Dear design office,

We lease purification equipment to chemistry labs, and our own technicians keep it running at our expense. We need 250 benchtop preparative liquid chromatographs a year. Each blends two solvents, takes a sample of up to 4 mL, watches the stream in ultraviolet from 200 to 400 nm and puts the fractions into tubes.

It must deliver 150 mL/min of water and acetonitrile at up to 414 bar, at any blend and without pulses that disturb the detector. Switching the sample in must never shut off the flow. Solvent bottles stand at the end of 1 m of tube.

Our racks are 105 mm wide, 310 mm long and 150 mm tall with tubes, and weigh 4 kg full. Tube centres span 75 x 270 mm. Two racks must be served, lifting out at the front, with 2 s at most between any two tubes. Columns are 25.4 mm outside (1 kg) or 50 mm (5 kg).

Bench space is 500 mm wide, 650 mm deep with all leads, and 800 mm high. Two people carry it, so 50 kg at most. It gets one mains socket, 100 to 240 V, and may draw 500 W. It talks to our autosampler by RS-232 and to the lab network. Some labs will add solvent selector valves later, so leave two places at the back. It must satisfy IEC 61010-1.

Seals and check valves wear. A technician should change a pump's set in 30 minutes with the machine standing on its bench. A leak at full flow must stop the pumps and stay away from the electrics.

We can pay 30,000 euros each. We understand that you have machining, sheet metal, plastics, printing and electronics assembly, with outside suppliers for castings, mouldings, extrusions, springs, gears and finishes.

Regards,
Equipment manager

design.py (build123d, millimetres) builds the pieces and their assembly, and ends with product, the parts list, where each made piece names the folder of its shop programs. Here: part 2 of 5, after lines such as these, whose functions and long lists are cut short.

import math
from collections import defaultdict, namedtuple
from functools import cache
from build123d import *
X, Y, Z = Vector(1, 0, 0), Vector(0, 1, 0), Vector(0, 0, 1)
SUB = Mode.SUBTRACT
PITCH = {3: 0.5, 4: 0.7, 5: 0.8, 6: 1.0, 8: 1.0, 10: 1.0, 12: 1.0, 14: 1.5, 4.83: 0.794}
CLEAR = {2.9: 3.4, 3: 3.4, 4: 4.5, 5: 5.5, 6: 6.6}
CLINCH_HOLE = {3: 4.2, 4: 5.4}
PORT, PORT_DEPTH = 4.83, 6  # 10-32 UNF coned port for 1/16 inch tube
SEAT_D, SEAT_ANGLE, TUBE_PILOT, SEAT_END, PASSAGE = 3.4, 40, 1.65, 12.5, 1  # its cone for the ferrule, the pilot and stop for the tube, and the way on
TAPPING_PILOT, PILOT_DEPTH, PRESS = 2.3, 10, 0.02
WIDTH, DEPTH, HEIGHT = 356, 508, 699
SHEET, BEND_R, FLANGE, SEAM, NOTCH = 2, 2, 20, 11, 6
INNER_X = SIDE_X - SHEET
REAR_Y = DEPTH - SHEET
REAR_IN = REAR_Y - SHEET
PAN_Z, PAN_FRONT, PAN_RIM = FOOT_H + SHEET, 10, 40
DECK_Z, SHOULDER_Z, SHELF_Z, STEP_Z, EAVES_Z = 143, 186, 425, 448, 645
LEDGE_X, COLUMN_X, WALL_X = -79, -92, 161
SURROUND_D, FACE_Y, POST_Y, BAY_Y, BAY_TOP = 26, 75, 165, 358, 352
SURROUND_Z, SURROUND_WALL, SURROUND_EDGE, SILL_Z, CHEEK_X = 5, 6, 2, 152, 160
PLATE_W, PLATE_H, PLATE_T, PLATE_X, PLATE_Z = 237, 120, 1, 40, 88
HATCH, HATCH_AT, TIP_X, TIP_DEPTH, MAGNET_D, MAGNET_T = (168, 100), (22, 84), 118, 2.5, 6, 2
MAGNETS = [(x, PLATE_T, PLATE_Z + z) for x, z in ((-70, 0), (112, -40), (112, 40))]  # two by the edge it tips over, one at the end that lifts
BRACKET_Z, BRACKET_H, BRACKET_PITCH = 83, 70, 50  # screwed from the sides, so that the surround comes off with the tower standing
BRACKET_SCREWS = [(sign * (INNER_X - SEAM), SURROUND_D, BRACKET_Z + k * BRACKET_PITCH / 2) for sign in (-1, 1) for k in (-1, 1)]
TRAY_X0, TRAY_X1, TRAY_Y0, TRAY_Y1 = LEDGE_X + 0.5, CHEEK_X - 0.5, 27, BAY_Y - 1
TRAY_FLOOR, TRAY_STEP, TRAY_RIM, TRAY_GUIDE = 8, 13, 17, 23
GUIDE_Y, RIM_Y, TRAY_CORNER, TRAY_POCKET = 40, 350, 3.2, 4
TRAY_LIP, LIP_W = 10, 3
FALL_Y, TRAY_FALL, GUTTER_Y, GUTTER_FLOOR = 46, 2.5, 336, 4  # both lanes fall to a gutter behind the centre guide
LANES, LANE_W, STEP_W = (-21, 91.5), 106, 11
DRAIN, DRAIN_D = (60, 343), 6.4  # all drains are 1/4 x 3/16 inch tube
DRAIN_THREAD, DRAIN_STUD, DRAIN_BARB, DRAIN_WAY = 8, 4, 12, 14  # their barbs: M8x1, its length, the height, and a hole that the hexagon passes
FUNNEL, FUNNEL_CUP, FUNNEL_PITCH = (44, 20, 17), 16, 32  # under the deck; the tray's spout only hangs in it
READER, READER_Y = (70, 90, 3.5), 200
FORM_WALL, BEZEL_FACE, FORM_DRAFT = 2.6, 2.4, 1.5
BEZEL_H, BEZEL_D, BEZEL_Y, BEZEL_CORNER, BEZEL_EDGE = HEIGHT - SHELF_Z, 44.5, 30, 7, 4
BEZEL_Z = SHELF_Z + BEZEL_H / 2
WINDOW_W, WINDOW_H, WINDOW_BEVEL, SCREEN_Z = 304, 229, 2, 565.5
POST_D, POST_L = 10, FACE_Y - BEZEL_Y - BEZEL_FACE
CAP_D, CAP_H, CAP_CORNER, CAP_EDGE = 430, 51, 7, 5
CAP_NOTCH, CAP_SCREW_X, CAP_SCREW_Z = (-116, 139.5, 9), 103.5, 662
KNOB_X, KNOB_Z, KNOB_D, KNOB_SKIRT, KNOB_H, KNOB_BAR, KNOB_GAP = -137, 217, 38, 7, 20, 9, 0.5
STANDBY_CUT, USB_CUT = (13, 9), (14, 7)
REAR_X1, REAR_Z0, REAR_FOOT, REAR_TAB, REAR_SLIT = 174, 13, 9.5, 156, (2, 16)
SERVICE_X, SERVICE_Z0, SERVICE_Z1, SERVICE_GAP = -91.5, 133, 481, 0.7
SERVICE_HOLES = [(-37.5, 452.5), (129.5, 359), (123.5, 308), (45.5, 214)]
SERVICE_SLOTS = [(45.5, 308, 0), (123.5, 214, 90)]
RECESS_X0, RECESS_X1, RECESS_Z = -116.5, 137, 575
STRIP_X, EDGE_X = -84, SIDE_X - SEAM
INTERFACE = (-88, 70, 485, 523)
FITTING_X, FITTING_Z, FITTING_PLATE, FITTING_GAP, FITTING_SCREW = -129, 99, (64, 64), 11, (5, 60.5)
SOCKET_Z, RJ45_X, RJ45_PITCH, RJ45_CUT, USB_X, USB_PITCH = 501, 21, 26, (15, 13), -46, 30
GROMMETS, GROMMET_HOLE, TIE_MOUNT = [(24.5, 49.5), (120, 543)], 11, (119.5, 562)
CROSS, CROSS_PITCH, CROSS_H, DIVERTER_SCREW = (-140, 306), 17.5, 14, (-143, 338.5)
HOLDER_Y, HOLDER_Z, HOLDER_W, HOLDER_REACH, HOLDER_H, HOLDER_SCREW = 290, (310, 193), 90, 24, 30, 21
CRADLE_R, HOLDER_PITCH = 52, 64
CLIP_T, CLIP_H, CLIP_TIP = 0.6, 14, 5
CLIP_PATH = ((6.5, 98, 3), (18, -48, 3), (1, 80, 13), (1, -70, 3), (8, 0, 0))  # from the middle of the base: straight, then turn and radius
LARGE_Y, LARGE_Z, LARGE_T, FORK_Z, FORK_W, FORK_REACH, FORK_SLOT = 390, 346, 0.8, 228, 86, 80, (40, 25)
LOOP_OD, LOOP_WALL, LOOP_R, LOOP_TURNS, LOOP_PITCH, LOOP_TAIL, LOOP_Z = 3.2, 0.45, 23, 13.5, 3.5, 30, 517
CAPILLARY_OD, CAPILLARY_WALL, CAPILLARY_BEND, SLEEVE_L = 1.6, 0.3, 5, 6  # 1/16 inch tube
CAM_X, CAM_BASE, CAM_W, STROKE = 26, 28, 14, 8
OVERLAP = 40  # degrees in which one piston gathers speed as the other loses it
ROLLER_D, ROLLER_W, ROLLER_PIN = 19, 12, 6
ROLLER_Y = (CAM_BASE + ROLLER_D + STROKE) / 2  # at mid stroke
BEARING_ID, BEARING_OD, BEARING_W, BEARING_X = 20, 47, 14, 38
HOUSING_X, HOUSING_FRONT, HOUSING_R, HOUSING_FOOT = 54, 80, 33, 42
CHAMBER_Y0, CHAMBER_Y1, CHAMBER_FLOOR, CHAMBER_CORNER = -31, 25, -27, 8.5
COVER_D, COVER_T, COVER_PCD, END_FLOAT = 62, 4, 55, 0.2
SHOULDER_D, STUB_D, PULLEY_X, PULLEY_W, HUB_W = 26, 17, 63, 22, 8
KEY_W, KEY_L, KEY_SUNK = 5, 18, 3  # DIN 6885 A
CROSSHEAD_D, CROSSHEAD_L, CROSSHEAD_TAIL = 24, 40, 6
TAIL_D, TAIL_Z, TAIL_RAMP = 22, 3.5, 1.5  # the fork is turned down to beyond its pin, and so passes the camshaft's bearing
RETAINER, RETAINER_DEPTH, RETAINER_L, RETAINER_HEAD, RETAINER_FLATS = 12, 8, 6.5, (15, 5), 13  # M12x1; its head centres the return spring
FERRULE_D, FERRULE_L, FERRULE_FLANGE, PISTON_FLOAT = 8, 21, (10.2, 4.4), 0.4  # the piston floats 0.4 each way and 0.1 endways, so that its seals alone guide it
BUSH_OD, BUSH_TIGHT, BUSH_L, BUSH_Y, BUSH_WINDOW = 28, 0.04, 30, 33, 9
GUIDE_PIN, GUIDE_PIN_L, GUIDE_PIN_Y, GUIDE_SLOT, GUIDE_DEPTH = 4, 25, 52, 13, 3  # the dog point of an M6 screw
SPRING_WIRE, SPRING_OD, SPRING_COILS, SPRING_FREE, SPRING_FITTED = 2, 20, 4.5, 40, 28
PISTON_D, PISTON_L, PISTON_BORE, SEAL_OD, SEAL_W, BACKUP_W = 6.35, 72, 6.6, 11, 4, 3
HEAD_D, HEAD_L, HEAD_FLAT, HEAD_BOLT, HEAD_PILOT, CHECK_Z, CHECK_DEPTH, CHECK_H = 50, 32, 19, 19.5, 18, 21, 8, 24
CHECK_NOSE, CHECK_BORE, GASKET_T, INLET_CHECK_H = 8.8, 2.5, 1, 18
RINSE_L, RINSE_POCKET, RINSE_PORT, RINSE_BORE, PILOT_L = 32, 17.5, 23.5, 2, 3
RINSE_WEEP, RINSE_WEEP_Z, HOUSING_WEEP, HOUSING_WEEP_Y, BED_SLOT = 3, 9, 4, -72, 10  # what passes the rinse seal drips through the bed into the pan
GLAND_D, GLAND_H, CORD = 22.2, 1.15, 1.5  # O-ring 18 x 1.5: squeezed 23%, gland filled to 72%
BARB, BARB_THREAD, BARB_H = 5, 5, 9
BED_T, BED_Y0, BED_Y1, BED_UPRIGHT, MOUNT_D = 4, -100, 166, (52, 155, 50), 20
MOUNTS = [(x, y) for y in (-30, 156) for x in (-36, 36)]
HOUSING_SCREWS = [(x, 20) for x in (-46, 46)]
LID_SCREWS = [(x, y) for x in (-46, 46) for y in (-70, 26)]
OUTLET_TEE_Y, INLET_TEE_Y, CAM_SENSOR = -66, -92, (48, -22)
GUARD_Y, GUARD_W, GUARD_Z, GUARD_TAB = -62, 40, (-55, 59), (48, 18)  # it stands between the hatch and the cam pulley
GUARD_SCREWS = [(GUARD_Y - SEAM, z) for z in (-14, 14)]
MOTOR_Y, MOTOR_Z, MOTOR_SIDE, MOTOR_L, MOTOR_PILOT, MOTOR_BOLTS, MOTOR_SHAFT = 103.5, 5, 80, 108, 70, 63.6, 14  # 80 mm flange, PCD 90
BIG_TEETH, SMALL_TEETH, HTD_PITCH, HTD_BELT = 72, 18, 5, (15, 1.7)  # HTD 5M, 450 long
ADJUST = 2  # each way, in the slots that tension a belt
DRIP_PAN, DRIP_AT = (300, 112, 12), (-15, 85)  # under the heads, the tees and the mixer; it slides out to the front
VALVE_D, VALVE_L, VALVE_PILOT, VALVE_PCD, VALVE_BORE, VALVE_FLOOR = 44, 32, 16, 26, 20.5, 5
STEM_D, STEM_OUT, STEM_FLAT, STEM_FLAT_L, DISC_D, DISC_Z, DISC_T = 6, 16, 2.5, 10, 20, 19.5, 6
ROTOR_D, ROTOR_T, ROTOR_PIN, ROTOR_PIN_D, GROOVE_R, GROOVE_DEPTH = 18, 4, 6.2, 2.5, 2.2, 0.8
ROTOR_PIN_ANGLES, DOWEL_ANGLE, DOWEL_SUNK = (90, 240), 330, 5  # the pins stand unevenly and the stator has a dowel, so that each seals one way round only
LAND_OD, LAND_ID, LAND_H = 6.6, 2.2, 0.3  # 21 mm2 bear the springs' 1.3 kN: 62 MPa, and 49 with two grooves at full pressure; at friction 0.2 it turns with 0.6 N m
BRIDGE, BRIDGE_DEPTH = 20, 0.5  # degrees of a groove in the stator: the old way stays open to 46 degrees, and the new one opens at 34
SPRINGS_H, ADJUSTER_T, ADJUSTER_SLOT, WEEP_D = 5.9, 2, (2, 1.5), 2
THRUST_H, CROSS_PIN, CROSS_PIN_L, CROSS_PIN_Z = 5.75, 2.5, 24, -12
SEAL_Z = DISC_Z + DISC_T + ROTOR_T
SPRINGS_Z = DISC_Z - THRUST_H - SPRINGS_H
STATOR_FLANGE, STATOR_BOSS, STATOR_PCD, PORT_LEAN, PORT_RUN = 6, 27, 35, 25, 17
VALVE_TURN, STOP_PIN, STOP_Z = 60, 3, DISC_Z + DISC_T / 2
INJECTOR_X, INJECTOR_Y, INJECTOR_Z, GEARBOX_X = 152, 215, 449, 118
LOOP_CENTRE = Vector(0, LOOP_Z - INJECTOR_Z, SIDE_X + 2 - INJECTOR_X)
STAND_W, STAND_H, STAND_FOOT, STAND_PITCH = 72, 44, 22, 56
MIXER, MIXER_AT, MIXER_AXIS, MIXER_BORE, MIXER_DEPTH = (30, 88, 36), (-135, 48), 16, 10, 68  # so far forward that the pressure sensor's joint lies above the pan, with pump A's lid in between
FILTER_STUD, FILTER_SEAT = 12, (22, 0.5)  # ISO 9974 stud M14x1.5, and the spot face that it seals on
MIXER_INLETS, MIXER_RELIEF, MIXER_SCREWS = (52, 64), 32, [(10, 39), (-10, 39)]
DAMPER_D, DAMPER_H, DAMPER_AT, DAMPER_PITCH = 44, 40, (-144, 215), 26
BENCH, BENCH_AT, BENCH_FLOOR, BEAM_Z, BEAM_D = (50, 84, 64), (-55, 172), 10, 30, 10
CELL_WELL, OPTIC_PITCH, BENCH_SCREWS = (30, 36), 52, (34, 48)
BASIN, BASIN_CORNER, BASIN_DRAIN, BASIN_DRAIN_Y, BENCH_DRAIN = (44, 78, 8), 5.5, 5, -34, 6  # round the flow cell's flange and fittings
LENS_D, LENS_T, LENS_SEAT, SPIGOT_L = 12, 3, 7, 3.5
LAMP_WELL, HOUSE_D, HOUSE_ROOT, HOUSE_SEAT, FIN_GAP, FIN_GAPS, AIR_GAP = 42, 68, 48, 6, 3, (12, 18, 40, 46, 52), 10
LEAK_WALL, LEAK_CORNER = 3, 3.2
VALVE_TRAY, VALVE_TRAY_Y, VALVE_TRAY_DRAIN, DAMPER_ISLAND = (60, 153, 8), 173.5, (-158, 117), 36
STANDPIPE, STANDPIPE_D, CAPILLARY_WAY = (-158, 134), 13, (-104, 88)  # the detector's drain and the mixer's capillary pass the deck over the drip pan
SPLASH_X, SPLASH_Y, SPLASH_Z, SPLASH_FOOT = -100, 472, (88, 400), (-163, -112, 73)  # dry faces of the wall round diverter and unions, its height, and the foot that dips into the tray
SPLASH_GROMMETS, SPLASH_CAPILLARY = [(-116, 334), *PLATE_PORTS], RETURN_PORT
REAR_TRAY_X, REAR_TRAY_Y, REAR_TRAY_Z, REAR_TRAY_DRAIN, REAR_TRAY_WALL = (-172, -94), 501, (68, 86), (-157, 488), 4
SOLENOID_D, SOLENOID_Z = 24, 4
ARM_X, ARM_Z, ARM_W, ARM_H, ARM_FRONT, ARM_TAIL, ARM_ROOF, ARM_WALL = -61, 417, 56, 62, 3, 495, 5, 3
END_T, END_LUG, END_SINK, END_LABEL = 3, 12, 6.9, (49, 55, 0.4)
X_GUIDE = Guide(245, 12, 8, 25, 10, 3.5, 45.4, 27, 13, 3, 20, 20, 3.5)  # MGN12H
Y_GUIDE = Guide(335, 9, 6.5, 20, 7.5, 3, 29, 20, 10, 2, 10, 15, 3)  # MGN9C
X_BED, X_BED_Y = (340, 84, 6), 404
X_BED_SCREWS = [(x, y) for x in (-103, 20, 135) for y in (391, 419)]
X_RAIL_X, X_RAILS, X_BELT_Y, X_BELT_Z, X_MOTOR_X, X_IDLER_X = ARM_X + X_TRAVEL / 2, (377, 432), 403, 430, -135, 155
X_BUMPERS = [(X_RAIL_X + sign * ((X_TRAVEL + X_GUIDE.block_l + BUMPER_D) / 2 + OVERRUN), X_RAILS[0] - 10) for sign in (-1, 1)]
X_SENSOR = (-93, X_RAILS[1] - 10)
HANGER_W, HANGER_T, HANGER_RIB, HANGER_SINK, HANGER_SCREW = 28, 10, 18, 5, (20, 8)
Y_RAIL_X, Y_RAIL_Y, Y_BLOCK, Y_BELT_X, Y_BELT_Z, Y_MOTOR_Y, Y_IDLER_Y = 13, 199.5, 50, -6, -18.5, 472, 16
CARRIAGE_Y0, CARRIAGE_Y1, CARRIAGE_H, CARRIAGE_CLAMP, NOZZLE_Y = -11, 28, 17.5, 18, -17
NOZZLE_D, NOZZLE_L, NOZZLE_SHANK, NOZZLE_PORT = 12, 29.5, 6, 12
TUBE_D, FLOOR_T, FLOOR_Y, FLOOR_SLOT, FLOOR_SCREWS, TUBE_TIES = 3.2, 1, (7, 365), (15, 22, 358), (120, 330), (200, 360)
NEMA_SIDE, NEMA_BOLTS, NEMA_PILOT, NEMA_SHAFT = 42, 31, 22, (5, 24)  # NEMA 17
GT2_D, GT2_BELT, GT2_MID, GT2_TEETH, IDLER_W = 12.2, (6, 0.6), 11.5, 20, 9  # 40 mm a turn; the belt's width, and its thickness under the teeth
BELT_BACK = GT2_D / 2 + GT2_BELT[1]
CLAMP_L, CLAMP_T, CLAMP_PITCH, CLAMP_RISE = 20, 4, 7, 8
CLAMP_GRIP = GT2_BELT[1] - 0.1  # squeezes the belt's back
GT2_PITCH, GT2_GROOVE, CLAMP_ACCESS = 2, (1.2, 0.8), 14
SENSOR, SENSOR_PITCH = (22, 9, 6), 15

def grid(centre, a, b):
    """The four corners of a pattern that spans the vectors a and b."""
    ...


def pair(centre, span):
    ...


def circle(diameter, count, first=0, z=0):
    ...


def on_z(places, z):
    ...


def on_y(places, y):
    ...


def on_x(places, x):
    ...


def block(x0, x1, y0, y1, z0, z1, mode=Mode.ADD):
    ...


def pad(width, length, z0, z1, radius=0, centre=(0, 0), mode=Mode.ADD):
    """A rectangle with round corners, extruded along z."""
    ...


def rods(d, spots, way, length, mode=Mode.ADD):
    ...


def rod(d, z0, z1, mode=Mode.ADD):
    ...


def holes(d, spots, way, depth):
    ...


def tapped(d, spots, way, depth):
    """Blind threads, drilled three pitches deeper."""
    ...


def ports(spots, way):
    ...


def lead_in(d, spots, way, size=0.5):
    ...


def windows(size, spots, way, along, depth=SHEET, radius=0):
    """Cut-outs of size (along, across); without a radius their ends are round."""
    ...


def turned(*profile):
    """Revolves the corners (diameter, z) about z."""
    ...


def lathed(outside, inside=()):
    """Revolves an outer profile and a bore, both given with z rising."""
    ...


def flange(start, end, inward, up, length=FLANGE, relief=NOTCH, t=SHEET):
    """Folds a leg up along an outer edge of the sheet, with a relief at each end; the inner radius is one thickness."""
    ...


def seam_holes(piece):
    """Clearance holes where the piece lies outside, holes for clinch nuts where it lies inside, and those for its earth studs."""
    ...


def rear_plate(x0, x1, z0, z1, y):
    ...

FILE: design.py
@cache
def make_service_cover():
    with BuildPart() as cover:
        rear_plate(SERVICE_X, REAR_X1, SERVICE_Z0, SERVICE_Z1, REAR_IN)
        seam_holes("Service cover")
        holes(4.5, on_y(SERVICE_HOLES, REAR_IN), Y, SHEET)
        for x, z, angle in SERVICE_SLOTS:
            windows((6.5, 4.5), [(x, REAR_IN, z)], Y, X.rotate(Axis.Y, angle))
    return cover.part


@cache
def make_cover_strip():
    """It backs the service cover's edge, and folds round the diverter and the solvent unions as a splash wall before the electrics."""
    (bottom, top), (left, right, foot), wet = SPLASH_Z, SPLASH_FOOT, SPLASH_X - SHEET
    with BuildPart() as strip:
        rear_plate(STRIP_X - 8, STRIP_X + 7.5, 42, 488, REAR_IN - SHEET)
        rear_plate(STRIP_X - 30, STRIP_X + 7.5, 462, 500, REAR_IN - SHEET)
        block(wet, STRIP_X, REAR_IN - SHEET, REAR_IN, bottom, top)
        flange((wet, REAR_IN, bottom), (wet, REAR_IN, top), X, -Y, REAR_IN - SPLASH_Y, relief=0)
        flange((SPLASH_X, SPLASH_Y, bottom), (SPLASH_X, SPLASH_Y, top), Y, -X, SPLASH_X + INNER_X - 0.5, relief=0)
        block(left, right, SPLASH_Y, SPLASH_Y + SHEET, foot, bottom)
        seam_holes("Cover strip")
        holes(SOLENOID_D + 1, [(CROSS[0], SPLASH_Y, CROSS[1] + SOLENOID_Z)], Y, SHEET)
        holes(GROMMET_HOLE, on_y([*SPLASH_GROMMETS, SPLASH_CAPILLARY], SPLASH_Y), Y, SHEET)
    return strip.part


@cache
def make_upper_cover():
    with BuildPart() as cover:
        rear_plate(-147, 158, RECESS_Z - 7, CAP_SCREW_Z + 6, REAR_IN - SHEET)
        seam_holes("Upper cover")
    return cover.part


@cache
def make_interface_plate():
    with BuildPart() as cover:
        rear_plate(*INTERFACE, REAR_Y)
        seam_holes("Interface plate")
        windows(RJ45_CUT, [(RJ45_X, REAR_Y, SOCKET_Z)], Y, X, radius=0.3)
        windows(USB_CUT, [(USB_X, REAR_Y, SOCKET_Z)], Y, X, radius=0.3)
    return cover.part


@cache
def make_fitting_plate():
    width, height = FITTING_PLATE
    with BuildPart() as cover:
        rear_plate(-width / 2, width / 2, FITTING_GAP, FITTING_GAP + height, -SHEET / 2)
        holes(CLEAR[3], on_y([FITTING_SCREW], -SHEET / 2), Y, SHEET)
    return cover.part


@cache
def make_surround_bracket():
    with BuildPart() as bracket:
        block(-BRACKET_H / 2, BRACKET_H / 2, 0, FLANGE, -SHEET, 0)
        flange((-BRACKET_H / 2, 0, 0), (BRACKET_H / 2, 0, 0), Y, -Z, relief=0)
        holes(CLINCH_HOLE[4], pair((0, SEAM, 0), X * BRACKET_PITCH), -Z, SHEET)
        holes(CLEAR[2.9], pair((0, 0, -SEAM), X * BRACKET_PITCH), Y, SHEET)
    return bracket.part


@cache
def make_column_holder():
    with BuildPart() as holder:
        block(0, HOLDER_REACH, -HOLDER_W / 2, HOLDER_W / 2, 0, SHEET)
        holes(2 * CRADLE_R, [(CRADLE_R + 10, 0, 0)], Z, SHEET)
        fillet(holder.edges().filter_by(Axis.Z).group_by(Axis.X)[-1], 2)
        flange((0, -HOLDER_W / 2, 0), (0, HOLDER_W / 2, 0), X, Z, HOLDER_H, relief=0)
        holes(CLEAR[4], [(0, 0, HOLDER_SCREW), *pair((0, 0, HOLDER_SCREW), Y * HOLDER_PITCH)], X, SHEET)
    return holder.part


@cache
def make_column_fork():
    width, root = FORK_SLOT
    with BuildPart() as fork:
        block(0, FORK_REACH, -FORK_W / 2, FORK_W / 2, 0, SHEET)
        windows((2 * (FORK_REACH - root), width), [(FORK_REACH, 0, 0)], Z, X)
        fillet(fork.edges().filter_by(Axis.Z).group_by(Axis.X)[-1], 3)
        flange((0, -FORK_W / 2, 0), (0, FORK_W / 2, 0), X, Z, HOLDER_H, relief=0)
        holes(CLEAR[4], pair((0, 0, HOLDER_SCREW), Y * HOLDER_PITCH), X, SHEET)
    return fork.part


@cache
def make_column_clip(path=CLIP_PATH, t=CLIP_T):
    """The small clip is open 22 and grips a column of 25.4 outside, which hangs on it by its end nut; the large one is open 43, and its throat of 28 closes beyond the column's middle."""
    with BuildPart() as clip:
        with BuildSketch(Plane.XY.offset(-CLIP_H / 2)):
            with BuildLine() as middle:
                here, heading = Vector(t / 2, 0), Y
                for straight, turn, radius in path:
                    here = Line(here, here + heading * straight) @ 1
                    if turn:
                        arc = JernArc(here, heading, radius, -turn)
                        here, heading = arc @ 1, arc % 1
                mirror(about=Plane.XZ)
            trace(middle.edges(), t)
        extrude(amount=CLIP_H, dir=Z)
        fillet([e for e in clip.edges() if e.length < 1.1 * t and e.center().X > here.X - t], CLIP_TIP)
        holes(CLEAR[4], [(0, 0, 0)], X, t)
    return clip.part


@cache
def make_sample_loop():
    """2.01 m of hard-drawn tube with a 2.3 bore: 8.5 mL with its stubs, and 130 MPa in its wall at full pressure."""
    with BuildPart() as loop:
        with BuildLine() as middle:
            coil = Helix(LOOP_PITCH, LOOP_PITCH * LOOP_TURNS, LOOP_R)
            Line(coil @ 0 - Y * LOOP_TAIL, coil @ 0)
            Line(coil @ 1, coil @ 1 - Y * LOOP_TAIL)
        path = middle.wire()
        with BuildSketch(Plane(origin=path @ 0, z_dir=path % 0)):
            Circle(LOOP_OD / 2)
            Circle(LOOP_OD / 2 - LOOP_WALL, mode=SUB)
        sweep(path=path, is_frenet=True)
    return loop.part


def loop_stub_corners(side):
    """From inside one end of the loop to the bottom of its port, in the injector's frame."""
    k, rise, detour = {-1: (2, LOOP_PITCH * LOOP_TURNS, []), 1: (5, 0, [Vector(25, -19, 50)])}[side]
    mouth = Vector(side * LOOP_R, -LOOP_TAIL, rise) + LOOP_CENTRE
    return [mouth + Y * SLEEVE_L, mouth - Y * 8, *detour, *(port(k, PORT_RUN + run)[0] + Z * SEAL_Z for run in (NUT_TOP + 12, -SEAT_END))]


@cache
def make_loop_stub(side):
    with BuildPart() as stub:
        with BuildLine() as middle:
            FilletPolyline(loop_stub_corners(side), radius=CAPILLARY_BEND)
        path = middle.wire()
        with BuildSketch(Plane(origin=path @ 0, z_dir=path % 0)):
            Circle(CAPILLARY_OD / 2)
            Circle(CAPILLARY_OD / 2 - CAPILLARY_WALL, mode=SUB)
        sweep(path=path)
    return stub.part


# ---------------------------------------------------------------- covers


def drafted(width, length, height, corner, edge, wall=0, skirt=0):
    """A formed shell's outside, or its inside less the wall; the skirt runs on below the rim."""
    grow = skirt * math.tan(math.radians(FORM_DRAFT)) - wall
    with BuildPart() as body:
        with BuildSketch(Plane.XY.offset(-skirt)):
            RectangleRounded(width + 2 * grow, length + 2 * grow, corner + grow)
        extrude(amount=height + skirt - wall, taper=FORM_DRAFT)
        fillet(body.edges().group_by(Axis.Z)[-1], edge - wall / 2)
    return body.part


BEZEL_FORM = (WIDTH, BEZEL_H, BEZEL_D, BEZEL_CORNER, BEZEL_EDGE)
CAP_FORM = (WIDTH, CAP_D, CAP_H, CAP_CORNER, CAP_EDGE)
DRIP_FORM, DRIP_WALL = (*DRIP_PAN, 10, 4), 1.5


@cache
def make_bezel():
    with BuildPart() as bezel:
        add(drafted(*BEZEL_FORM))
        add(drafted(WIDTH, BEZEL_H, BEZEL_D + FORM_WALL - BEZEL_FACE, BEZEL_CORNER, BEZEL_EDGE, FORM_WALL), mode=SUB)
        pad(WINDOW_W, WINDOW_H, BEZEL_D - 2 * FORM_WALL, BEZEL_D, 1.6, (0, SCREEN_Z - BEZEL_Z), SUB)
        chamfer(bezel.faces().sort_by(Axis.Z)[-1].inner_wires()[0].edges(), WINDOW_BEVEL)
    return bezel.part


@cache
def make_top_cap():
    x0, x1, rise = CAP_NOTCH
    with BuildPart() as cap:
        add(drafted(*CAP_FORM))
        add(drafted(*CAP_FORM, FORM_WALL), mode=SUB)
        block(x0, x1, CAP_D / 2 - 2 * FORM_WALL, CAP_D / 2, 0, rise, SUB)
        holes(CLEAR[3], pair((0, CAP_D / 2, CAP_SCREW_Z - EAVES_Z), X * 2 * CAP_SCREW_X), -Y, 2 * FORM_WALL)
    return cap.part


@cache
def make_drip_pan():
    with BuildPart() as pan:
        add(drafted(*DRIP_FORM))
        add(drafted(*DRIP_FORM, DRIP_WALL), mode=SUB)
    return pan.part


POST_PROFILE = [(POST_D - 0.6, 0), (POST_D, 0.3), (POST_D, POST_L - 0.3), (POST_D - 0.6, POST_L)]


@cache
def make_bezel_post():
    with BuildPart() as post:
        lathed(POST_PROFILE)
        holes(TAPPING_PILOT, [(0, 0, POST_L)], -Z, PILOT_DEPTH)
    return post.part


@cache
def make_base_surround():
    half, inner, right = WIDTH / 2, INNER_X - FLANGE, PLATE_X + PLATE_W / 2 + 1
    with BuildPart() as surround:
        with BuildSketch(Plane.XZ) as face:
            with BuildLine():
                Polyline((-half, SURROUND_Z), (half, SURROUND_Z), (half, SHOULDER_Z), (CHEEK_X, SHOULDER_Z), (CHEEK_X, SILL_Z), (LEDGE_X, SILL_Z), (LEDGE_X, SHOULDER_Z), (-half, SHOULDER_Z), close=True)
            make_face()
            fillet(face.vertices().group_by(Axis.Y)[-1], 5)
            fillet(face.vertices().filter_by_position(Axis.Y, SILL_Z - 0.1, SILL_Z + 0.1), 3.2)
            fillet(face.vertices().group_by(Axis.Y)[0], 2.5)
        extrude(amount=SURROUND_D, dir=Y)
        fillet(surround.faces().sort_by(Axis.Y)[0].edges(), SURROUND_EDGE)
        windows((PLATE_W + 2, PLATE_H + 2), [(PLATE_X, 0, PLATE_Z)], Y, X, PLATE_T, 2.2)
        # The hatch, seats for its magnets and room for it to tip; a hollow behind the face, and a rebate for the base pan
        windows(HATCH, on_y([HATCH_AT], 0), Y, X, SURROUND_D, 10)
        holes(MAGNET_D + 0.1, MAGNETS, Y, MAGNET_T)
        windows((right - TIP_X, PLATE_H + 2), [((right + TIP_X) / 2, 0, PLATE_Z)], Y, X, PLATE_T + TIP_DEPTH, 2.2)
        with BuildSketch(Plane.XZ.offset(-SURROUND_WALL)) as hollow:
            with BuildLine():
                Polyline((-inner, 22), (inner, 22), (inner, 118), (LEDGE_X - 6, 118), (LEDGE_X - 6, SHOULDER_Z - 6), (-inner, SHOULDER_Z - 6), close=True)
            make_face()
            fillet(hollow.vertices(), 10)
        extrude(amount=SURROUND_D, dir=Y, mode=SUB)
        windows((WIDTH - 8, 20), [(0, PAN_FRONT - 1, PAN_Z - 10)], Y, X, SURROUND_D, 4)
        holes(TAPPING_PILOT, BRACKET_SCREWS, -Y, PILOT_DEPTH)
    return surround.part


@cache
def make_front_plate():
    with BuildPart() as sheet:
        pad(PLATE_W, PLATE_H, 0, PLATE_T, 1.5)
    return sheet.part


@cache
def make_rack_tray():
    front, floor_w = TRAY_Y0 + LIP_W, LANE_W - 2 * STEP_W
    with BuildPart() as tray:
        block(TRAY_X0, TRAY_X1, TRAY_Y0, TRAY_Y1, 0, TRAY_GUIDE)
        block(TRAY_X0, TRAY_X1, TRAY_Y0, GUIDE_Y, TRAY_LIP, TRAY_GUIDE, SUB)
        pad(TRAY_X1 - TRAY_X0 - 2 * LIP_W, GUIDE_Y - front, TRAY_FLOOR, TRAY_LIP, TRAY_CORNER, ((TRAY_X0 + TRAY_X1) / 2, (front + GUIDE_Y) / 2), SUB)
        for x in LANES:
            block(x - LANE_W / 2, x + LANE_W / 2, TRAY_Y0, TRAY_Y1, TRAY_RIM, TRAY_GUIDE, SUB)
            for width, floor in ((LANE_W, TRAY_STEP), (floor_w, TRAY_FLOOR)):
                pad(width, RIM_Y - front, floor, TRAY_GUIDE, TRAY_CORNER, (x, (front + RIM_Y) / 2), SUB)
            with BuildSketch(Plane.YZ.offset(x)):
                Polygon((FALL_Y, TRAY_FLOOR), (GUTTER_Y, TRAY_FLOOR - TRAY_FALL), (GUTTER_Y + TRAY_CORNER, TRAY_FLOOR - TRAY_FALL), (GUTTER_Y + TRAY_CORNER, TRAY_FLOOR), align=None)
            extrude(amount=floor_w / 2, both=True, mode=SUB)
            # Room for the rack reader
            pad(READER[0] + 4, READER[1] + 4, 0, TRAY_POCKET, 6, (x, READER_Y), SUB)
        pad(LANES[1] - LANES[0] + floor_w, RIM_Y - GUTTER_Y, GUTTER_FLOOR, TRAY_GUIDE, TRAY_CORNER, (sum(LANES) / 2, (GUTTER_Y + RIM_Y) / 2), SUB)
        block(TRAY_X0, TRAY_X0 + BEND_R, TRAY_Y0, TRAY_Y1, 0, BEND_R, SUB)  # clears the bend of the deck
        holes(DRAIN_THREAD, on_z([DRAIN], 0), Z, GUTTER_FLOOR)  # for the spout
    return tray.part


@cache
def make_funnel():
    length, width, height = FUNNEL
    with BuildPart() as funnel:
        pad(length, width, 0, height, 5)
        rod(FUNNEL_CUP, DRAIN_STUD, height, SUB)
        rod(DRAIN_THREAD, 0, DRAIN_STUD, SUB)
        holes(CLEAR[4], pair((0, 0, 0), X * FUNNEL_PITCH), Z, height)
    return funnel.part


@cache
def make_valve_tray():
    """The damper's screws and the detector's drain pass through islands as high as the rim."""
    (width, length, height), centre = VALVE_TRAY, (DAMPER_AT[0], VALVE_TRAY_Y)
    with BuildPart() as tray:
        pad(width, length, 0, height, LEAK_CORNER + LEAK_WALL, centre)
        pad(width - 2 * LEAK_WALL, length - 2 * LEAK_WALL, DRAIN_STUD, height, LEAK_CORNER, centre, SUB)
        rods(DAMPER_ISLAND, on_z([DAMPER_AT], 0), Z, height)
        rods(STANDPIPE_D, on_z([STANDPIPE], 0), Z, height)
        holes(CLEAR[4], pair((*DAMPER_AT, 0), Y * DAMPER_PITCH), Z, height)
        holes(CLEAR[6], on_z([STANDPIPE], 0), Z, height)
        holes(DRAIN_THREAD, on_z([VALVE_TRAY_DRAIN], 0), Z, DRAIN_STUD)
    return tray.part


@cache
def make_rear_tray():
    (left, right), (bottom, top), front = REAR_TRAY_X, REAR_TRAY_Z, SPLASH_Y - REAR_TRAY_WALL
    with BuildPart() as tray:
        pad(right - left, REAR_TRAY_Y - front, bottom, top, 1, ((left + right) / 2, (front + REAR_TRAY_Y) / 2))
        pad(right - left - 2 * LEAK_WALL, REAR_TRAY_Y - LEAK_WALL - SPLASH_Y, bottom + DRAIN_STUD, top, 5.2, ((left + right) / 2, (SPLASH_Y + REAR_TRAY_Y - LEAK_WALL) / 2), SUB)
        holes(DRAIN_THREAD, on_z([REAR_TRAY_DRAIN], bottom), Z, DRAIN_STUD)
        seam_holes("Rear tray")
    return tray.part


@cache
def make_knob():
    with BuildPart() as knob:
        turned((0, 0), (KNOB_D, 0), (KNOB_D, KNOB_SKIRT - 2), (KNOB_D - 3, KNOB_SKIRT), (0, KNOB_SKIRT + 1))
        with BuildSketch(Plane.XY.offset(KNOB_SKIRT - 2)):
            RectangleRounded(KNOB_D - 2, KNOB_BAR + 2, 3)
        extrude(amount=KNOB_H - KNOB_SKIRT + 2, taper=4)
        fillet(knob.edges().group_by(Axis.Z)[-1], 1.2)
        block(-KNOB_D / 2, -6, -0.5, 0.5, KNOB_H - 0.6, KNOB_H, SUB)  # index line
        rod(VALVE_PCD + 7, 0, 3, SUB)
        rod(STEM_D + 0.2, 0, STEM_OUT - 1.5, SUB)
        lead_in(STEM_D + 0.2, [(0, 0, 3)], Z)
        holes(CROSS_PIN + 0.4, [(KNOB_D / 2, 0, -CROSS_PIN_Z - SHEET - KNOB_GAP)], -X, KNOB_D)
    return knob.part


# ---------------------------------------------------------------- pump

BIG_D, SMALL_D = (n * HTD_PITCH / math.pi - 1.14 for n in (BIG_TEETH, SMALL_TEETH))
JOURNAL_D, JOURNAL_END, SHAFT_END = BEARING_ID + 0.01, BEARING_X + BEARING_W, PULLEY_X + PULLEY_W + HUB_W
KEY_X = PULLEY_X + PULLEY_W / 2
COVER_SCREWS = [(p.X, p.Y) for p in circle(COVER_PCD, 3, 30)]
CAMS = [(-CAM_X, 0), (CAM_X, 180)]
DELIVERY = 180 + OVERLAP
POCKET_Z = CROSSHEAD_L - RETAINER_DEPTH - 3 * PITCH[RETAINER]
GUIDE_PINS = [(x, -GUIDE_PIN_Y) for x, _ in CAMS]

@cache
def make_pump_housing():
    bores = on_y([(x, 0) for x, _ in CAMS], -HOUSING_FRONT)
    with BuildPart() as housing:
        pad(2 * HOUSING_X, HOUSING_FRONT + HOUSING_R, -HOUSING_FOOT, HOUSING_R, 1, (0, (HOUSING_R - HOUSING_FRONT) / 2))
        pad(2 * BEARING_X, CHAMBER_Y1 - CHAMBER_Y0, CHAMBER_FLOOR, HOUSING_R, CHAMBER_CORNER, (0, (CHAMBER_Y0 + CHAMBER_Y1) / 2), SUB)
        holes(BEARING_OD, [(HOUSING_X, 0, 0)], -X, 2 * HOUSING_X)
        for sign in (-1, 1):
            lead_in(BEARING_OD, [(sign * HOUSING_X, 0, 0)], X * -sign)
            tapped(4, on_x(COVER_SCREWS, sign * HOUSING_X), X * -sign, 8)
        holes(BUSH_OD, bores, Y, HOUSING_FRONT - BUSH_Y)
        holes(CROSSHEAD_D + 1, bores, Y, HOUSING_FRONT - 16)
        lead_in(BUSH_OD, bores, Y)
        tapped(6, [s for c in bores for s in pair(c, X * 2 * HEAD_BOLT)], Y, 18)
        holes(6, on_z(GUIDE_PINS, HOUSING_R), -Z, HOUSING_R)
        tapped(4, on_z([*LID_SCREWS, (0, OUTLET_TEE_Y)], HOUSING_R), -Z, 8)
        tapped(3, pair((*CAM_SENSOR, HOUSING_R), Y * SENSOR_PITCH), -Z, 6)
        tapped(5, on_z([*MOUNTS[:2], *HOUSING_SCREWS], -HOUSING_FOOT), Z, 10)
        holes(HOUSING_WEEP, [(x, HOUSING_WEEP_Y, -HOUSING_FOOT) for x, _ in CAMS], Z, HOUSING_FOOT)
        tapped(4, on_x(GUARD_SCREWS, HOUSING_X), -X, 7)
    return housing.part


@cache
def make_pump_lid():
    with BuildPart() as lid:
        pad(2 * HOUSING_X, HOUSING_FRONT + HOUSING_R, 0, SHEET, 2, (0, (HOUSING_R - HOUSING_FRONT) / 2))
        holes(CLEAR[4], on_z([*LID_SCREWS, (0, OUTLET_TEE_Y)], 0), Z, SHEET)
        holes(CLEAR[3], pair((*CAM_SENSOR, 0), Y * SENSOR_PITCH), Z, SHEET)
        holes(CLEAR[6], on_z(GUIDE_PINS, 0), Z, SHEET)
    return lid.part


@cache
def make_pulley_guard():
    height, length = GUARD_TAB
    with BuildPart() as guard:
        block(HOUSING_X, HOUSING_X + GUARD_W, GUARD_Y - SHEET, GUARD_Y, *GUARD_Z)
        fillet(guard.edges().filter_by(Axis.Y), 3)
        flange((HOUSING_X, GUARD_Y, -height / 2), (HOUSING_X, GUARD_Y, height / 2), X, -Y, length, relief=SHEET)
        holes(CLEAR[4], on_x(GUARD_SCREWS, HOUSING_X), X, SHEET)
    return guard.part


@cache
def make_pump_bed():
    y0, y1, top = BED_UPRIGHT
    bottom = -HOUSING_FOOT - BED_T
    motor, weep = Vector(HOUSING_X, MOTOR_Y, MOTOR_Z), -HOUSING_FRONT - RINSE_WEEP_Z
    with BuildPart() as bed:
        pad(2 * HOUSING_X, BED_Y1 - BED_Y0, bottom, -HOUSING_FOOT, 3, (0, (BED_Y0 + BED_Y1) / 2))
        flange((HOUSING_X, y0, bottom), (HOUSING_X, y1, bottom), -X, Z, top - bottom, relief=BED_T, t=BED_T)
        holes(CLEAR[5], on_z([*MOUNTS, *HOUSING_SCREWS], bottom), Z, BED_T)
        holes(CLEAR[4], [(0, INLET_TEE_Y, bottom)], Z, BED_T)
        windows((HOUSING_WEEP_Y - weep + BED_SLOT, BED_SLOT), [(x, (HOUSING_WEEP_Y + weep) / 2, bottom) for x, _ in CAMS], Z, Y, BED_T)
        windows((70, 56), [(-8, MOTOR_Y, bottom)], Z, Y, BED_T, 10)
        windows((MOTOR_PILOT + 1 + 2 * ADJUST, MOTOR_PILOT + 1), [motor], -X, Y, BED_T)
        windows((CLEAR[5] + 2 * ADJUST, CLEAR[5]), grid(motor, Y * MOTOR_BOLTS, Z * MOTOR_BOLTS), -X, Y, BED_T)
    return bed.part


def camshaft_profile(grind=0):
    """grind is what stays on the diameter of journals and stub for the grinder."""
    journal, land, stub = JOURNAL_D + grind, JOURNAL_END - grind / 2, STUB_D - 0.02 + grind
    return [(JOURNAL_D - 1, -JOURNAL_END), (journal, 0.5 - land), (journal, -BEARING_X), (SHOULDER_D, -BEARING_X), (SHOULDER_D, BEARING_X), (journal, BEARING_X), (journal, land),
            (JOURNAL_D - 0.5, JOURNAL_END + 0.25), (JOURNAL_D - 0.5, PULLEY_X), (stub, PULLEY_X), (stub, SHAFT_END - 0.5 - grind / 2), (stub - 1 - grind, SHAFT_END)]


def lift(angle):
    """A piston's lift and its rise a radian, so many degrees into its delivery. The speeds of two pistons half a turn apart add up to a constant."""
    speed, ramp, turn = STROKE / math.pi, math.radians(OVERLAP), math.radians(angle % 360)
    if turn <= math.pi + ramp:
        gained, lost = min(turn, ramp), max(turn - math.pi, 0)
        return speed * (gained**2 / 2 / ramp + turn - gained - lost**2 / 2 / ramp), speed * (gained - lost) / ramp
    rate = 180 / (360 - DELIVERY)
    back = rate * (turn - math.pi - ramp)
    return STROKE / 2 * (1 + math.cos(back)), -STROKE / 2 * rate * math.sin(back)


def cam_outline(phase, step=5):
    """Where the roller touches the cam; at phase 0 a roller on the -x side is half way through its delivery."""
    points = []
    for angle in range(0, 360, step):
        height, rise = lift(angle)
        centre = Vector(ROLLER_Y - STROKE / 2 + height, 0)
        points.append((centre - Vector(centre.X, rise).normalized() * ROLLER_D / 2).rotate(Axis.Z, 180 + DELIVERY / 2 + phase - angle))
    return points


@cache
def make_camshaft():
    with BuildPart() as shaft:
        lathed(camshaft_profile())
        # The cams are finished on the mill and polished after hardening, for want of a cam grinder
        for z, phase in CAMS:
            with BuildSketch(Plane.XY.offset(z - CAM_W / 2)):
                with BuildLine():
                    Spline(cam_outline(phase), periodic=True)
                make_face()
            extrude(amount=CAM_W, dir=Z)
        windows((KEY_L, KEY_W), [(0, STUB_D / 2, KEY_X)], -Y, Z, KEY_SUNK)
    return shaft.part


COVER_SPIGOT = HOUSING_X - JOURNAL_END - END_FLOAT / 2
COVER_PROFILE = ([(BEARING_OD - 0.65, -COVER_SPIGOT), (BEARING_OD - 0.05, 0.3 - COVER_SPIGOT), (BEARING_OD - 0.05, 0), (COVER_D, 0), (COVER_D, COVER_T - 0.5), (COVER_D - 1, COVER_T)],
                 [(40, -COVER_SPIGOT), (40, 0.5), (BEARING_ID + 1, 0.5), (BEARING_ID + 1, COVER_T)])
BLIND_PROFILE = (COVER_PROFILE[0], [*COVER_PROFILE[1][:2], (0, 0.5), (0, COVER_T)])


@cache
def make_bearing_cover(blind=False):
    """The cover at the idle end is blind."""
    with BuildPart() as cover:
        lathed(*(BLIND_PROFILE if blind else COVER_PROFILE))
        holes(CLEAR[4], on_z(COVER_SCREWS, 0), Z, COVER_T)
    return cover.part


BUSH_PROFILE = ([(BUSH_OD - 0.6, 0), (BUSH_OD + BUSH_TIGHT, 1), (BUSH_OD + BUSH_TIGHT, BUSH_L)], [(CROSSHEAD_D, 0), (CROSSHEAD_D, BUSH_L - 0.5), (CROSSHEAD_D + 1, BUSH_L)])


@cache
def make_bush():
    with BuildPart() as bush:
        lathed(*BUSH_PROFILE)
        holes(BUSH_WINDOW, [(0, 0, GUIDE_PIN_Y - BUSH_Y)], Y, BUSH_OD)  # the guide pin passes with 1.5 all round
    return bush.part


CROSSHEAD_PROFILE = [(TAIL_D - 1, -CROSSHEAD_TAIL), (TAIL_D, 0.5 - CROSSHEAD_TAIL), (TAIL_D, TAIL_Z), (CROSSHEAD_D - 0.06, TAIL_Z + TAIL_RAMP),
                     (CROSSHEAD_D - 0.06, CROSSHEAD_L - 0.5), (CROSSHEAD_D - 1.06, CROSSHEAD_L)]


@cache
def make_crosshead():
    with BuildPart() as head:
        lathed(CROSSHEAD_PROFILE)
        tapped(RETAINER, [(0, 0, CROSSHEAD_L)], -Z, RETAINER_DEPTH)
        windows((32.4, ROLLER_W + 0.4), [(0, CROSSHEAD_D / 2, 0)], -Y, Z, CROSSHEAD_D)
        windows((GUIDE_SLOT, GUIDE_PIN + 0.2), [(0, CROSSHEAD_D / 2, GUIDE_PIN_Y - ROLLER_Y)], -Y, Z, GUIDE_DEPTH)
        holes(ROLLER_PIN - PRESS, [(CROSSHEAD_D / 2, 0, 0)], -X, CROSSHEAD_D)
    return head.part


RELIEF_D, RELIEF_W = RETAINER - 1.4, 1.6  # behind an M12x1 thread
RETAINER_BORE = FERRULE_D + 2 * PISTON_FLOAT
RETAINER_PROFILE = ([(RETAINER - 1.2, -RETAINER_L), (RETAINER, 0.6 - RETAINER_L), (RETAINER, 0), (RETAINER_HEAD[0], 0), (RETAINER_HEAD[0], RETAINER_HEAD[1] - 0.5), (RETAINER_HEAD[0] - 1, RETAINER_HEAD[1])],
                    [(RETAINER_BORE, -RETAINER_L), (RETAINER_BORE, RETAINER_HEAD[1])])


def thread_relief():
    """The groove under a head whose face is z = 0."""
    with BuildSketch() as groove:
        Circle(RETAINER / 2 + 1)
        Circle(RELIEF_D / 2, mode=SUB)
    extrude(groove.sketch, -RELIEF_W, mode=SUB)


@cache
def make_piston_retainer():
    with BuildPart() as retainer:
        lathed(*RETAINER_PROFILE)
        thread_relief()
        for sign in (-1, 1):
            block(sign * RETAINER_FLATS / 2, sign * RETAINER, -RETAINER, RETAINER, 1, RETAINER_HEAD[1], SUB)
    return retainer.part


@cache
def make_return_spring():
    with BuildPart() as spring:
        rod(SPRING_OD, 0, SPRING_FITTED)
        rod(SPRING_OD - 2 * SPRING_WIRE, 0, SPRING_FITTED, SUB)
    return spring.part


RINSE_PROFILE = ([(BUSH_OD - 1.05, -3), (BUSH_OD - 0.05, -2.5), (BUSH_OD - 0.05, 0), (HEAD_D - 1, 0), (HEAD_D, 0.5), (HEAD_D, RINSE_L - 0.5), (HEAD_D - 1, RINSE_L)],
                 [(23.5, -3), (22.5, -2.5), (22.5, RINSE_POCKET), (SEAL_OD, RINSE_POCKET), (SEAL_OD, RINSE_POCKET + BACKUP_W), (8, RINSE_POCKET + BACKUP_W), (8, RINSE_L - 2 - BACKUP_W),
                  (SEAL_OD, RINSE_L - 2 - BACKUP_W), (SEAL_OD, RINSE_L - PILOT_L), (HEAD_PILOT, RINSE_L - PILOT_L), (HEAD_PILOT, RINSE_L - GLAND_H), (GLAND_D, RINSE_L - GLAND_H), (GLAND_D, RINSE_L)])


@cache
def make_rinse_body():
    """The spring's pocket weeps whichever way up it is fitted."""
    with BuildPart() as body:
        lathed(*RINSE_PROFILE)
        holes(CLEAR[6], pair((0, 0, 0), X * 2 * HEAD_BOLT), Z, RINSE_L)
        for way in (Y, -Y):
            mouth = [way * HEAD_D / 2 + Z * RINSE_PORT]
            tapped(BARB, mouth, -way, BARB_THREAD + 1)
            holes(RINSE_BORE, mouth, -way, HEAD_D / 2)
            holes(RINSE_WEEP, [way * HEAD_D / 2 + Z * RINSE_WEEP_Z], -way, HEAD_D / 2)
    return body.part


HEAD_BORE_END = CHECK_Z + 3
HEAD_PROFILE = ([(HEAD_PILOT - 1.05, 0.1 - PILOT_L), (HEAD_PILOT - 0.05, 0.6 - PILOT_L), (HEAD_PILOT - 0.05, 0), (HEAD_D - 1, 0), (HEAD_D, 0.5), (HEAD_D, HEAD_L - 0.5), (HEAD_D - 1, HEAD_L)],
                [(SEAL_OD + 0.6, 0.1 - PILOT_L), (SEAL_OD, 0.7 - PILOT_L), (SEAL_OD, SEAL_W - 2), (PISTON_BORE, SEAL_W - 2), (PISTON_BORE, HEAD_BORE_END), (0, HEAD_BORE_END), (0, HEAD_L)])


@cache
def make_pump_head():
    with BuildPart() as head:
        lathed(*HEAD_PROFILE)
        holes(CLEAR[6], pair((0, 0, 0), X * 2 * HEAD_BOLT), Z, HEAD_L)
        for sign in (-1, 1):
            block(-HEAD_D, HEAD_D, sign * HEAD_FLAT, sign * HEAD_D, 0, HEAD_L, SUB)
            mouth = [(0, sign * HEAD_FLAT, CHECK_Z)]
            tapped(10, mouth, Y * -sign, CHECK_DEPTH)
            holes(CHECK_BORE, mouth, Y * -sign, HEAD_FLAT)
    return head.part


# ---------------------------------------------------------------- valves, mixer and detector

VALVE_PROFILE = ([(VALVE_PILOT - 0.6, -SHEET), (VALVE_PILOT, 0.3 - SHEET), (VALVE_PILOT, 0), (VALVE_D - 1, 0), (VALVE_D, 0.5), (VALVE_D, VALVE_L - 0.5), (VALVE_D - 1, VALVE_L)],
                 [(RETAINER, -SHEET), (RETAINER, VALVE_FLOOR), (VALVE_BORE, VALVE_FLOOR), (VALVE_BORE, VALVE_L - 0.5), (VALVE_BORE + 1, VALVE_L)])
WEEP_WAY = X.rotate(Axis.Z, 60)
ROTOR_PINS, STATOR_DOWEL = [(X * ROTOR_PIN).rotate(Axis.Z, angle) for angle in ROTOR_PIN_ANGLES], (X * STATOR_PCD / 2).rotate(Axis.Z, DOWEL_ANGLE)


@cache
def make_valve_body():
    with BuildPart() as body:
        lathed(*VALVE_PROFILE)
        tapped(3, circle(VALVE_PCD, 4, 45), Z, 6)
        tapped(4, circle(STATOR_PCD, 3, 30, VALVE_L), -Z, 8)
        holes(ROTOR_PIN_D - PRESS, [STATOR_DOWEL + Z * VALVE_L], -Z, DOWEL_SUNK)
        holes(STOP_PIN - PRESS, [(0, 0, STOP_Z)], Y, VALVE_D / 2)
        holes(WEEP_D, [Z * (SEAL_Z - ROTOR_T / 2) - WEEP_WAY * VALVE_D / 2], WEEP_WAY, VALVE_D)
    return body.part


ADJUSTER_L = SPRINGS_Z - ADJUSTER_T + SHEET
ADJUSTER_PROFILE = ([(RETAINER - 1.2, -ADJUSTER_L), (RETAINER, 0.6 - ADJUSTER_L), (RETAINER, 0), (DISC_D, 0), (DISC_D, ADJUSTER_T)], [(STEM_D, -ADJUSTER_L), (STEM_D, ADJUSTER_T)])


@cache
def make_spring_adjuster():
    """Turned from outside with a forked key, it sets the disc springs' load and takes up wear; the stem runs in its bore."""
    width, depth = ADJUSTER_SLOT
    with BuildPart() as adjuster:
        lathed(*ADJUSTER_PROFILE)
        thread_relief()
        block(-RETAINER, RETAINER, -width / 2, width / 2, -ADJUSTER_L, depth - ADJUSTER_L, SUB)
    return adjuster.part


STEM_PROFILE = [(STEM_D - 1.05, -STEM_OUT), (STEM_D - 0.05, 0.5 - STEM_OUT), (STEM_D - 0.05, DISC_Z), (DISC_D, DISC_Z), (DISC_D, DISC_Z + DISC_T - 0.3), (DISC_D - 0.6, DISC_Z + DISC_T)]


@cache
def make_valve_stem():
    half = math.radians(VALVE_TURN / 2)
    wall = lambda x: x * math.tan(half) + STOP_PIN / 2 / math.cos(half)
    with BuildPart() as stem:
        lathed(STEM_PROFILE)
        with BuildSketch(Plane.XY.offset(DISC_Z)) as notch:
            Polygon((4, -wall(4)), (12, -wall(12)), (12, wall(12)), (4, wall(4)), align=None)
            fillet(notch.vertices().group_by(Axis.X)[0], 1.6)
        extrude(amount=DISC_T, mode=SUB)
        holes(ROTOR_PIN_D - PRESS, [p + Z * DISC_Z for p in ROTOR_PINS], Z, DISC_T)
        block(STEM_FLAT, STEM_D, -STEM_D, STEM_D, -STEM_OUT, STEM_FLAT_L - STEM_OUT, SUB)
        holes(CROSS_PIN, [(STEM_D, 0, CROSS_PIN_Z)], -X, 2 * STEM_D)
    return stem.part


ROTOR_PROFILE = [(ROTOR_D - 0.6, 0), (ROTOR_D, 0.3), (ROTOR_D, ROTOR_T - LAND_H), (LAND_OD, ROTOR_T - LAND_H), (LAND_OD, ROTOR_T)]


@cache
def make_valve_rotor():
    with BuildPart() as rotor:
        lathed(ROTOR_PROFILE)
        rod(LAND_ID, ROTOR_T - LAND_H, ROTOR_T, SUB)
        holes(ROTOR_PIN_D + 0.05, ROTOR_PINS, Z, ROTOR_T)
        with BuildSketch(Plane.XY.offset(ROTOR_T)):
            for first in (-60, 60, 180):
                SlotArc(Edge.make_circle(GROOVE_R, start_angle=first, end_angle=first + VALVE_TURN), PASSAGE)
        extrude(amount=-GROOVE_DEPTH, mode=SUB)
    return rotor.part


LEAN = math.radians(PORT_LEAN)
STATOR_SEAT = VALVE_L - SEAL_Z


def port(k, run=PORT_RUN):
    """A point on the axis of the stator's port k, so far from the sealing face, and the way out."""
    way = Vector(math.sin(LEAN), 0, math.cos(LEAN)).rotate(Axis.Z, 60 * k)
    return (X * GROOVE_R).rotate(Axis.Z, 60 * k) + way * run, way


def port_cone(d):
    mouth = port(0)[0]
    return d, round(mouth.Z - (d / 2 - mouth.X) * math.tan(LEAN), 2)


STATOR_PROFILE = [(VALVE_BORE - 1.05, 0), (VALVE_BORE - 0.05, 0.5), (VALVE_BORE - 0.05, STATOR_SEAT), (VALVE_D, STATOR_SEAT), (VALVE_D, STATOR_SEAT + STATOR_FLANGE - 0.5),
                  (VALVE_D - 1, STATOR_SEAT + STATOR_FLANGE), (STATOR_BOSS, STATOR_SEAT + STATOR_FLANGE), port_cone(STATOR_BOSS), port_cone(11)]


@cache
def make_valve_stator():
    with BuildPart() as stator:
        lathed(STATOR_PROFILE)
        holes(CLEAR[4], circle(STATOR_PCD, 3, 30, STATOR_SEAT), Z, STATOR_FLANGE)
        holes(ROTOR_PIN_D + 0.1, [STATOR_DOWEL + Z * STATOR_SEAT], Z, STATOR_FLANGE)
        for k in range(6):
            mouth, way = port(k)
            holes(PORT, [mouth + way], -way, 2)
            ports([mouth], -way)
            holes(PASSAGE, [mouth], -way, PORT_RUN + 1)
        with BuildSketch():
            SlotArc(Edge.make_circle(GROOVE_R, start_angle=0, end_angle=BRIDGE), PASSAGE)
        extrude(amount=BRIDGE_DEPTH, dir=Z, mode=SUB)
    return stator.part


@cache
def make_valve_stand():
    axis = Vector(0, 0, INJECTOR_Z - SHELF_Z)
    with BuildPart() as stand:
        block(-STAND_FOOT, 0, -STAND_W / 2, STAND_W / 2, 0, SHEET)
        flange((0, -STAND_W / 2, 0), (0, STAND_W / 2, 0), -X, Z, STAND_H, relief=0)
        holes(CLEAR[4], pair((-SEAM - 2, 0, 0), Y * STAND_PITCH), Z, SHEET)
        holes(VALVE_PILOT + 0.2, [axis], -X, SHEET)
        holes(CLEAR[3], [axis + (0, p.X, p.Y) for p in circle(VALVE_PCD, 4, 45)], -X, SHEET)
    return stand.part


@cache
def make_mixer():
    """The pressure sensor has the port of a check valve: its nose squeezes a gasket on the flat floor, and its thread stays dry."""
    width, length, height = MIXER
    mouths, sensor = [(0, y, height) for y in (*MIXER_INLETS, MIXER_RELIEF)], [(0, length, MIXER_AXIS)]
    with BuildPart() as mixer:
        pad(width, length, 0, height, 1, (0, length / 2))
        holes(MIXER_BORE, [(0, 0, MIXER_AXIS)], Y, MIXER_DEPTH)
        tapped(14, [(0, FILTER_SEAT[1], MIXER_AXIS)], Y, FILTER_STUD + 1)
        holes(FILTER_SEAT[0], [(0, 0, MIXER_AXIS)], Y, FILTER_SEAT[1])
        ports(mouths, -Z)
        holes(PASSAGE, mouths, -Z, height - MIXER_AXIS)
        tapped(10, sensor, -Y, CHECK_DEPTH)
        holes(CHECK_BORE, sensor, -Y, length - MIXER_DEPTH)
        tapped(4, on_z(MIXER_SCREWS, 0), Z, 8)
    return mixer.part


CELL_DRAIN = Vector(0, -BENCH[1] / 2, BENCH_FLOOR + BENCH_DRAIN / 2 + 0.1)


@cache
def make_detector_bench():
    """The flow cell's well is shut off by a lens at each end of the beam. It and the basin round the cell's fittings drain to the drip pan."""
    length, width, height = BENCH
    with BuildPart() as bench:
        pad(length, width, 0, height + BASIN[2], 3)
        pad(*BASIN[:2], height, height + BASIN[2], BASIN_CORNER, mode=SUB)
        pad(*CELL_WELL, BENCH_FLOOR, height, 8.5, mode=SUB)
        holes(BEAM_D, [(-length / 2, 0, BEAM_Z)], X, length)
        for way in (X, -X):
            holes(LENS_D, [Z * BEAM_Z - way * length / 2], way, LENS_SEAT)
            lead_in(LENS_D, [Z * BEAM_Z - way * length / 2], way)
        holes(BENCH_DRAIN, [CELL_DRAIN], Y, width / 2)
        tapped(DRAIN_THREAD, [CELL_DRAIN], Y, DRAIN_STUD + 0.5)
        holes(BASIN_DRAIN, [(0, BASIN_DRAIN_Y, height)], -Z, height - CELL_DRAIN.Z)
        tapped(3, pair((0, 0, height), Y * OPTIC_PITCH), -Z, 7)
        tapped(4, grid((0, 0, 0), X * BENCH_SCREWS[0], Y * BENCH_SCREWS[1]), Z, 8)
    return bench.part


HOUSE_PROFILE = ([(HOUSE_D - 1, 0), (HOUSE_D, 0.5), (HOUSE_D, BENCH[2] - 0.5), (HOUSE_D - 1, BENCH[2])],
                 [(0, 0), (0, BENCH_FLOOR), (LAMP_WELL, BENCH_FLOOR), (LAMP_WELL, BENCH[2] - 0.5), (LAMP_WELL + 1, BENCH[2])])
BEAM_TUBE_L = LENS_SEAT - LENS_T + AIR_GAP + HOUSE_SEAT - 0.5


@cache
def make_lamp_house():
    """It stands apart from the flow cell, and its fins shed the lamp's heat."""
    mouth = [(-HOUSE_D / 2, 0, BEAM_Z)]
    with BuildPart() as house:
        lathed(*HOUSE_PROFILE)
        with BuildSketch(*[Plane.XY.offset(z) for z in FIN_GAPS]):
            Circle(HOUSE_D / 2)
            Circle(HOUSE_ROOT / 2, mode=SUB)
        extrude(amount=FIN_GAP, mode=SUB)
        holes(BEAM_D, mouth, X, HOUSE_D / 2)
        holes(LENS_D, mouth, X, HOUSE_SEAT)
        tapped(3, pair((0, 0, BENCH[2]), Y * OPTIC_PITCH), -Z, 6)
        tapped(4, pair((0, 0, 0), Y * OPTIC_PITCH), Z, 8)
    return house.part


# ---------------------------------------------------------------- fraction collector


def rail_holes(guide, every=1):
    count = round((guide.length - 2 * guide.end) / guide.pitch)
    return [guide.end - guide.length / 2 + guide.pitch * k for k in range(0, count + 1, every)]


X_RAIL_SCREWS = [(X_RAIL_X + s, y) for y in X_RAILS for s in rail_holes(X_GUIDE, 3)]
Y_RAIL_SCREWS = [(Y_RAIL_X, Y_RAIL_Y + s) for s in rail_holes(Y_GUIDE, 4)]
ARM_SCREWS = [(x, y + sign * HANGER_SCREW[1]) for y, sign in zip(X_RAILS, (1, -1)) for x in (-HANGER_SCREW[0], HANGER_SCREW[0])]
END_SCREW = (ARM_FRONT + END_T + END_LUG / 2, 1 + END_LUG / 2 - ARM_H)
RIB_Y, CLAMP_Z = X_BELT_Y - BELT_BACK - X_RAILS[0], X_BELT_Z - CLAMP_RISE - ARM_Z
CARRIAGE_X, CARRIAGE_TOP = Y_BELT_X + BELT_BACK - Y_RAIL_X, -ARM_ROOF - Y_GUIDE.block_h
CARRIAGE_SCREW_Z = Y_BELT_Z - CLAMP_RISE - CARRIAGE_TOP
TUBE_Z = CARRIAGE_TOP - CARRIAGE_H - NOZZLE_PORT
FLOOR_Z, FLOOR_X = TUBE_Z - TUBE_D / 2, ARM_W / 2 - ARM_WALL - 0.1
WALL_SCREWS = [END_SCREW, *[(y, END_SCREW[1]) for y in FLOOR_SCREWS]]
GT2_GROOVES = [GT2_PITCH * k for k in range(-4, 5)]


def motor_slots(centre, along, depth):
    """NEMA 17 pattern, slotted to tension the belt."""
    windows((NEMA_PILOT + 1 + 2 * ADJUST, NEMA_PILOT + 1), [centre], Z, along, depth)
    windows((CLEAR[3] + 2 * ADJUST, CLEAR[3]), grid(centre, X * NEMA_BOLTS, Y * NEMA_BOLTS), Z, along, depth)


@cache
def make_x_bed():
    length, width, thick = X_BED
    with BuildPart() as bed:
        pad(length, width, 0, thick, 4, (0, X_BED_Y))
        motor_slots((X_MOTOR_X, X_BELT_Y, 0), X, thick)
        holes(3, [*on_z([*X_RAIL_SCREWS, *X_BUMPERS], 0), *pair((*X_SENSOR, 0), Y * SENSOR_PITCH)], Z, thick)
        holes(4, on_z([*X_BED_SCREWS, (X_IDLER_X, X_BELT_Y)], 0), Z, thick)
    return bed.part


@cache
def make_arm_hanger():
    blocks = grid((0, 0, 0), X * X_GUIDE.holes_l, Y * X_GUIDE.holes_w)
    with BuildPart() as hanger:
        with BuildSketch() as outline:
            RectangleRounded(ARM_W, HANGER_W, 1)
            with Locations((0, RIB_Y / 2)):
                Rectangle(CLAMP_L, RIB_Y)
            fillet(outline.vertices().filter_by_position(Axis.Y, HANGER_W / 2 - 0.1, HANGER_W / 2 + 0.1).filter_by_position(Axis.X, -CLAMP_L, CLAMP_L), 3.2)
        extrude(amount=HANGER_RIB)
        block(-ARM_W, ARM_W, -HANGER_W, HANGER_W / 2, HANGER_T, HANGER_RIB, SUB)
        for sign in (-1, 1):
            block(sign * CLAMP_L / 2, sign * ARM_W, 0, RIB_Y, HANGER_T, HANGER_RIB, SUB)
        holes(CLEAR[3], blocks, Z, HANGER_T)
        holes(6, blocks, Z, HANGER_SINK)
        holes(4, pair((0, HANGER_SCREW[1], 0), X * 2 * HANGER_SCREW[0]), Z, HANGER_T)
        tapped(3, pair((0, RIB_Y, CLAMP_Z), X * CLAMP_PITCH), -Y, 7)
    return hanger.part


@cache
def make_belt_clamp():
    top = CLAMP_RISE + GT2_BELT[0] / 2 + 0.5
    with BuildPart() as clamp:
        pad(CLAMP_L, top + 4, 0, CLAMP_T, 1, (0, (top - 4) / 2))
        block(-CLAMP_L, CLAMP_L, top - GT2_BELT[0] - 1, top, 0, CLAMP_GRIP, SUB)
        windows((2 * GT2_BELT[0] + 2, GT2_GROOVE[0]), [(x, top, CLAMP_GRIP) for x in GT2_GROOVES], Z, Y, GT2_GROOVE[1])  # for the belt's teeth
        holes(CLEAR[3], pair((0, 0, 0), X * CLAMP_PITCH), Z, CLAMP_T)
    return clamp.part


ARM_SECTION = [(-ARM_W / 2, -ARM_H), (ARM_WALL - ARM_W / 2, -ARM_H), (ARM_WALL - ARM_W / 2, -ARM_ROOF), (ARM_W / 2 - ARM_WALL, -ARM_ROOF),
               (ARM_W / 2 - ARM_WALL, -ARM_H), (ARM_W / 2, -ARM_H), (ARM_W / 2, 0), (-ARM_W / 2, 0)]
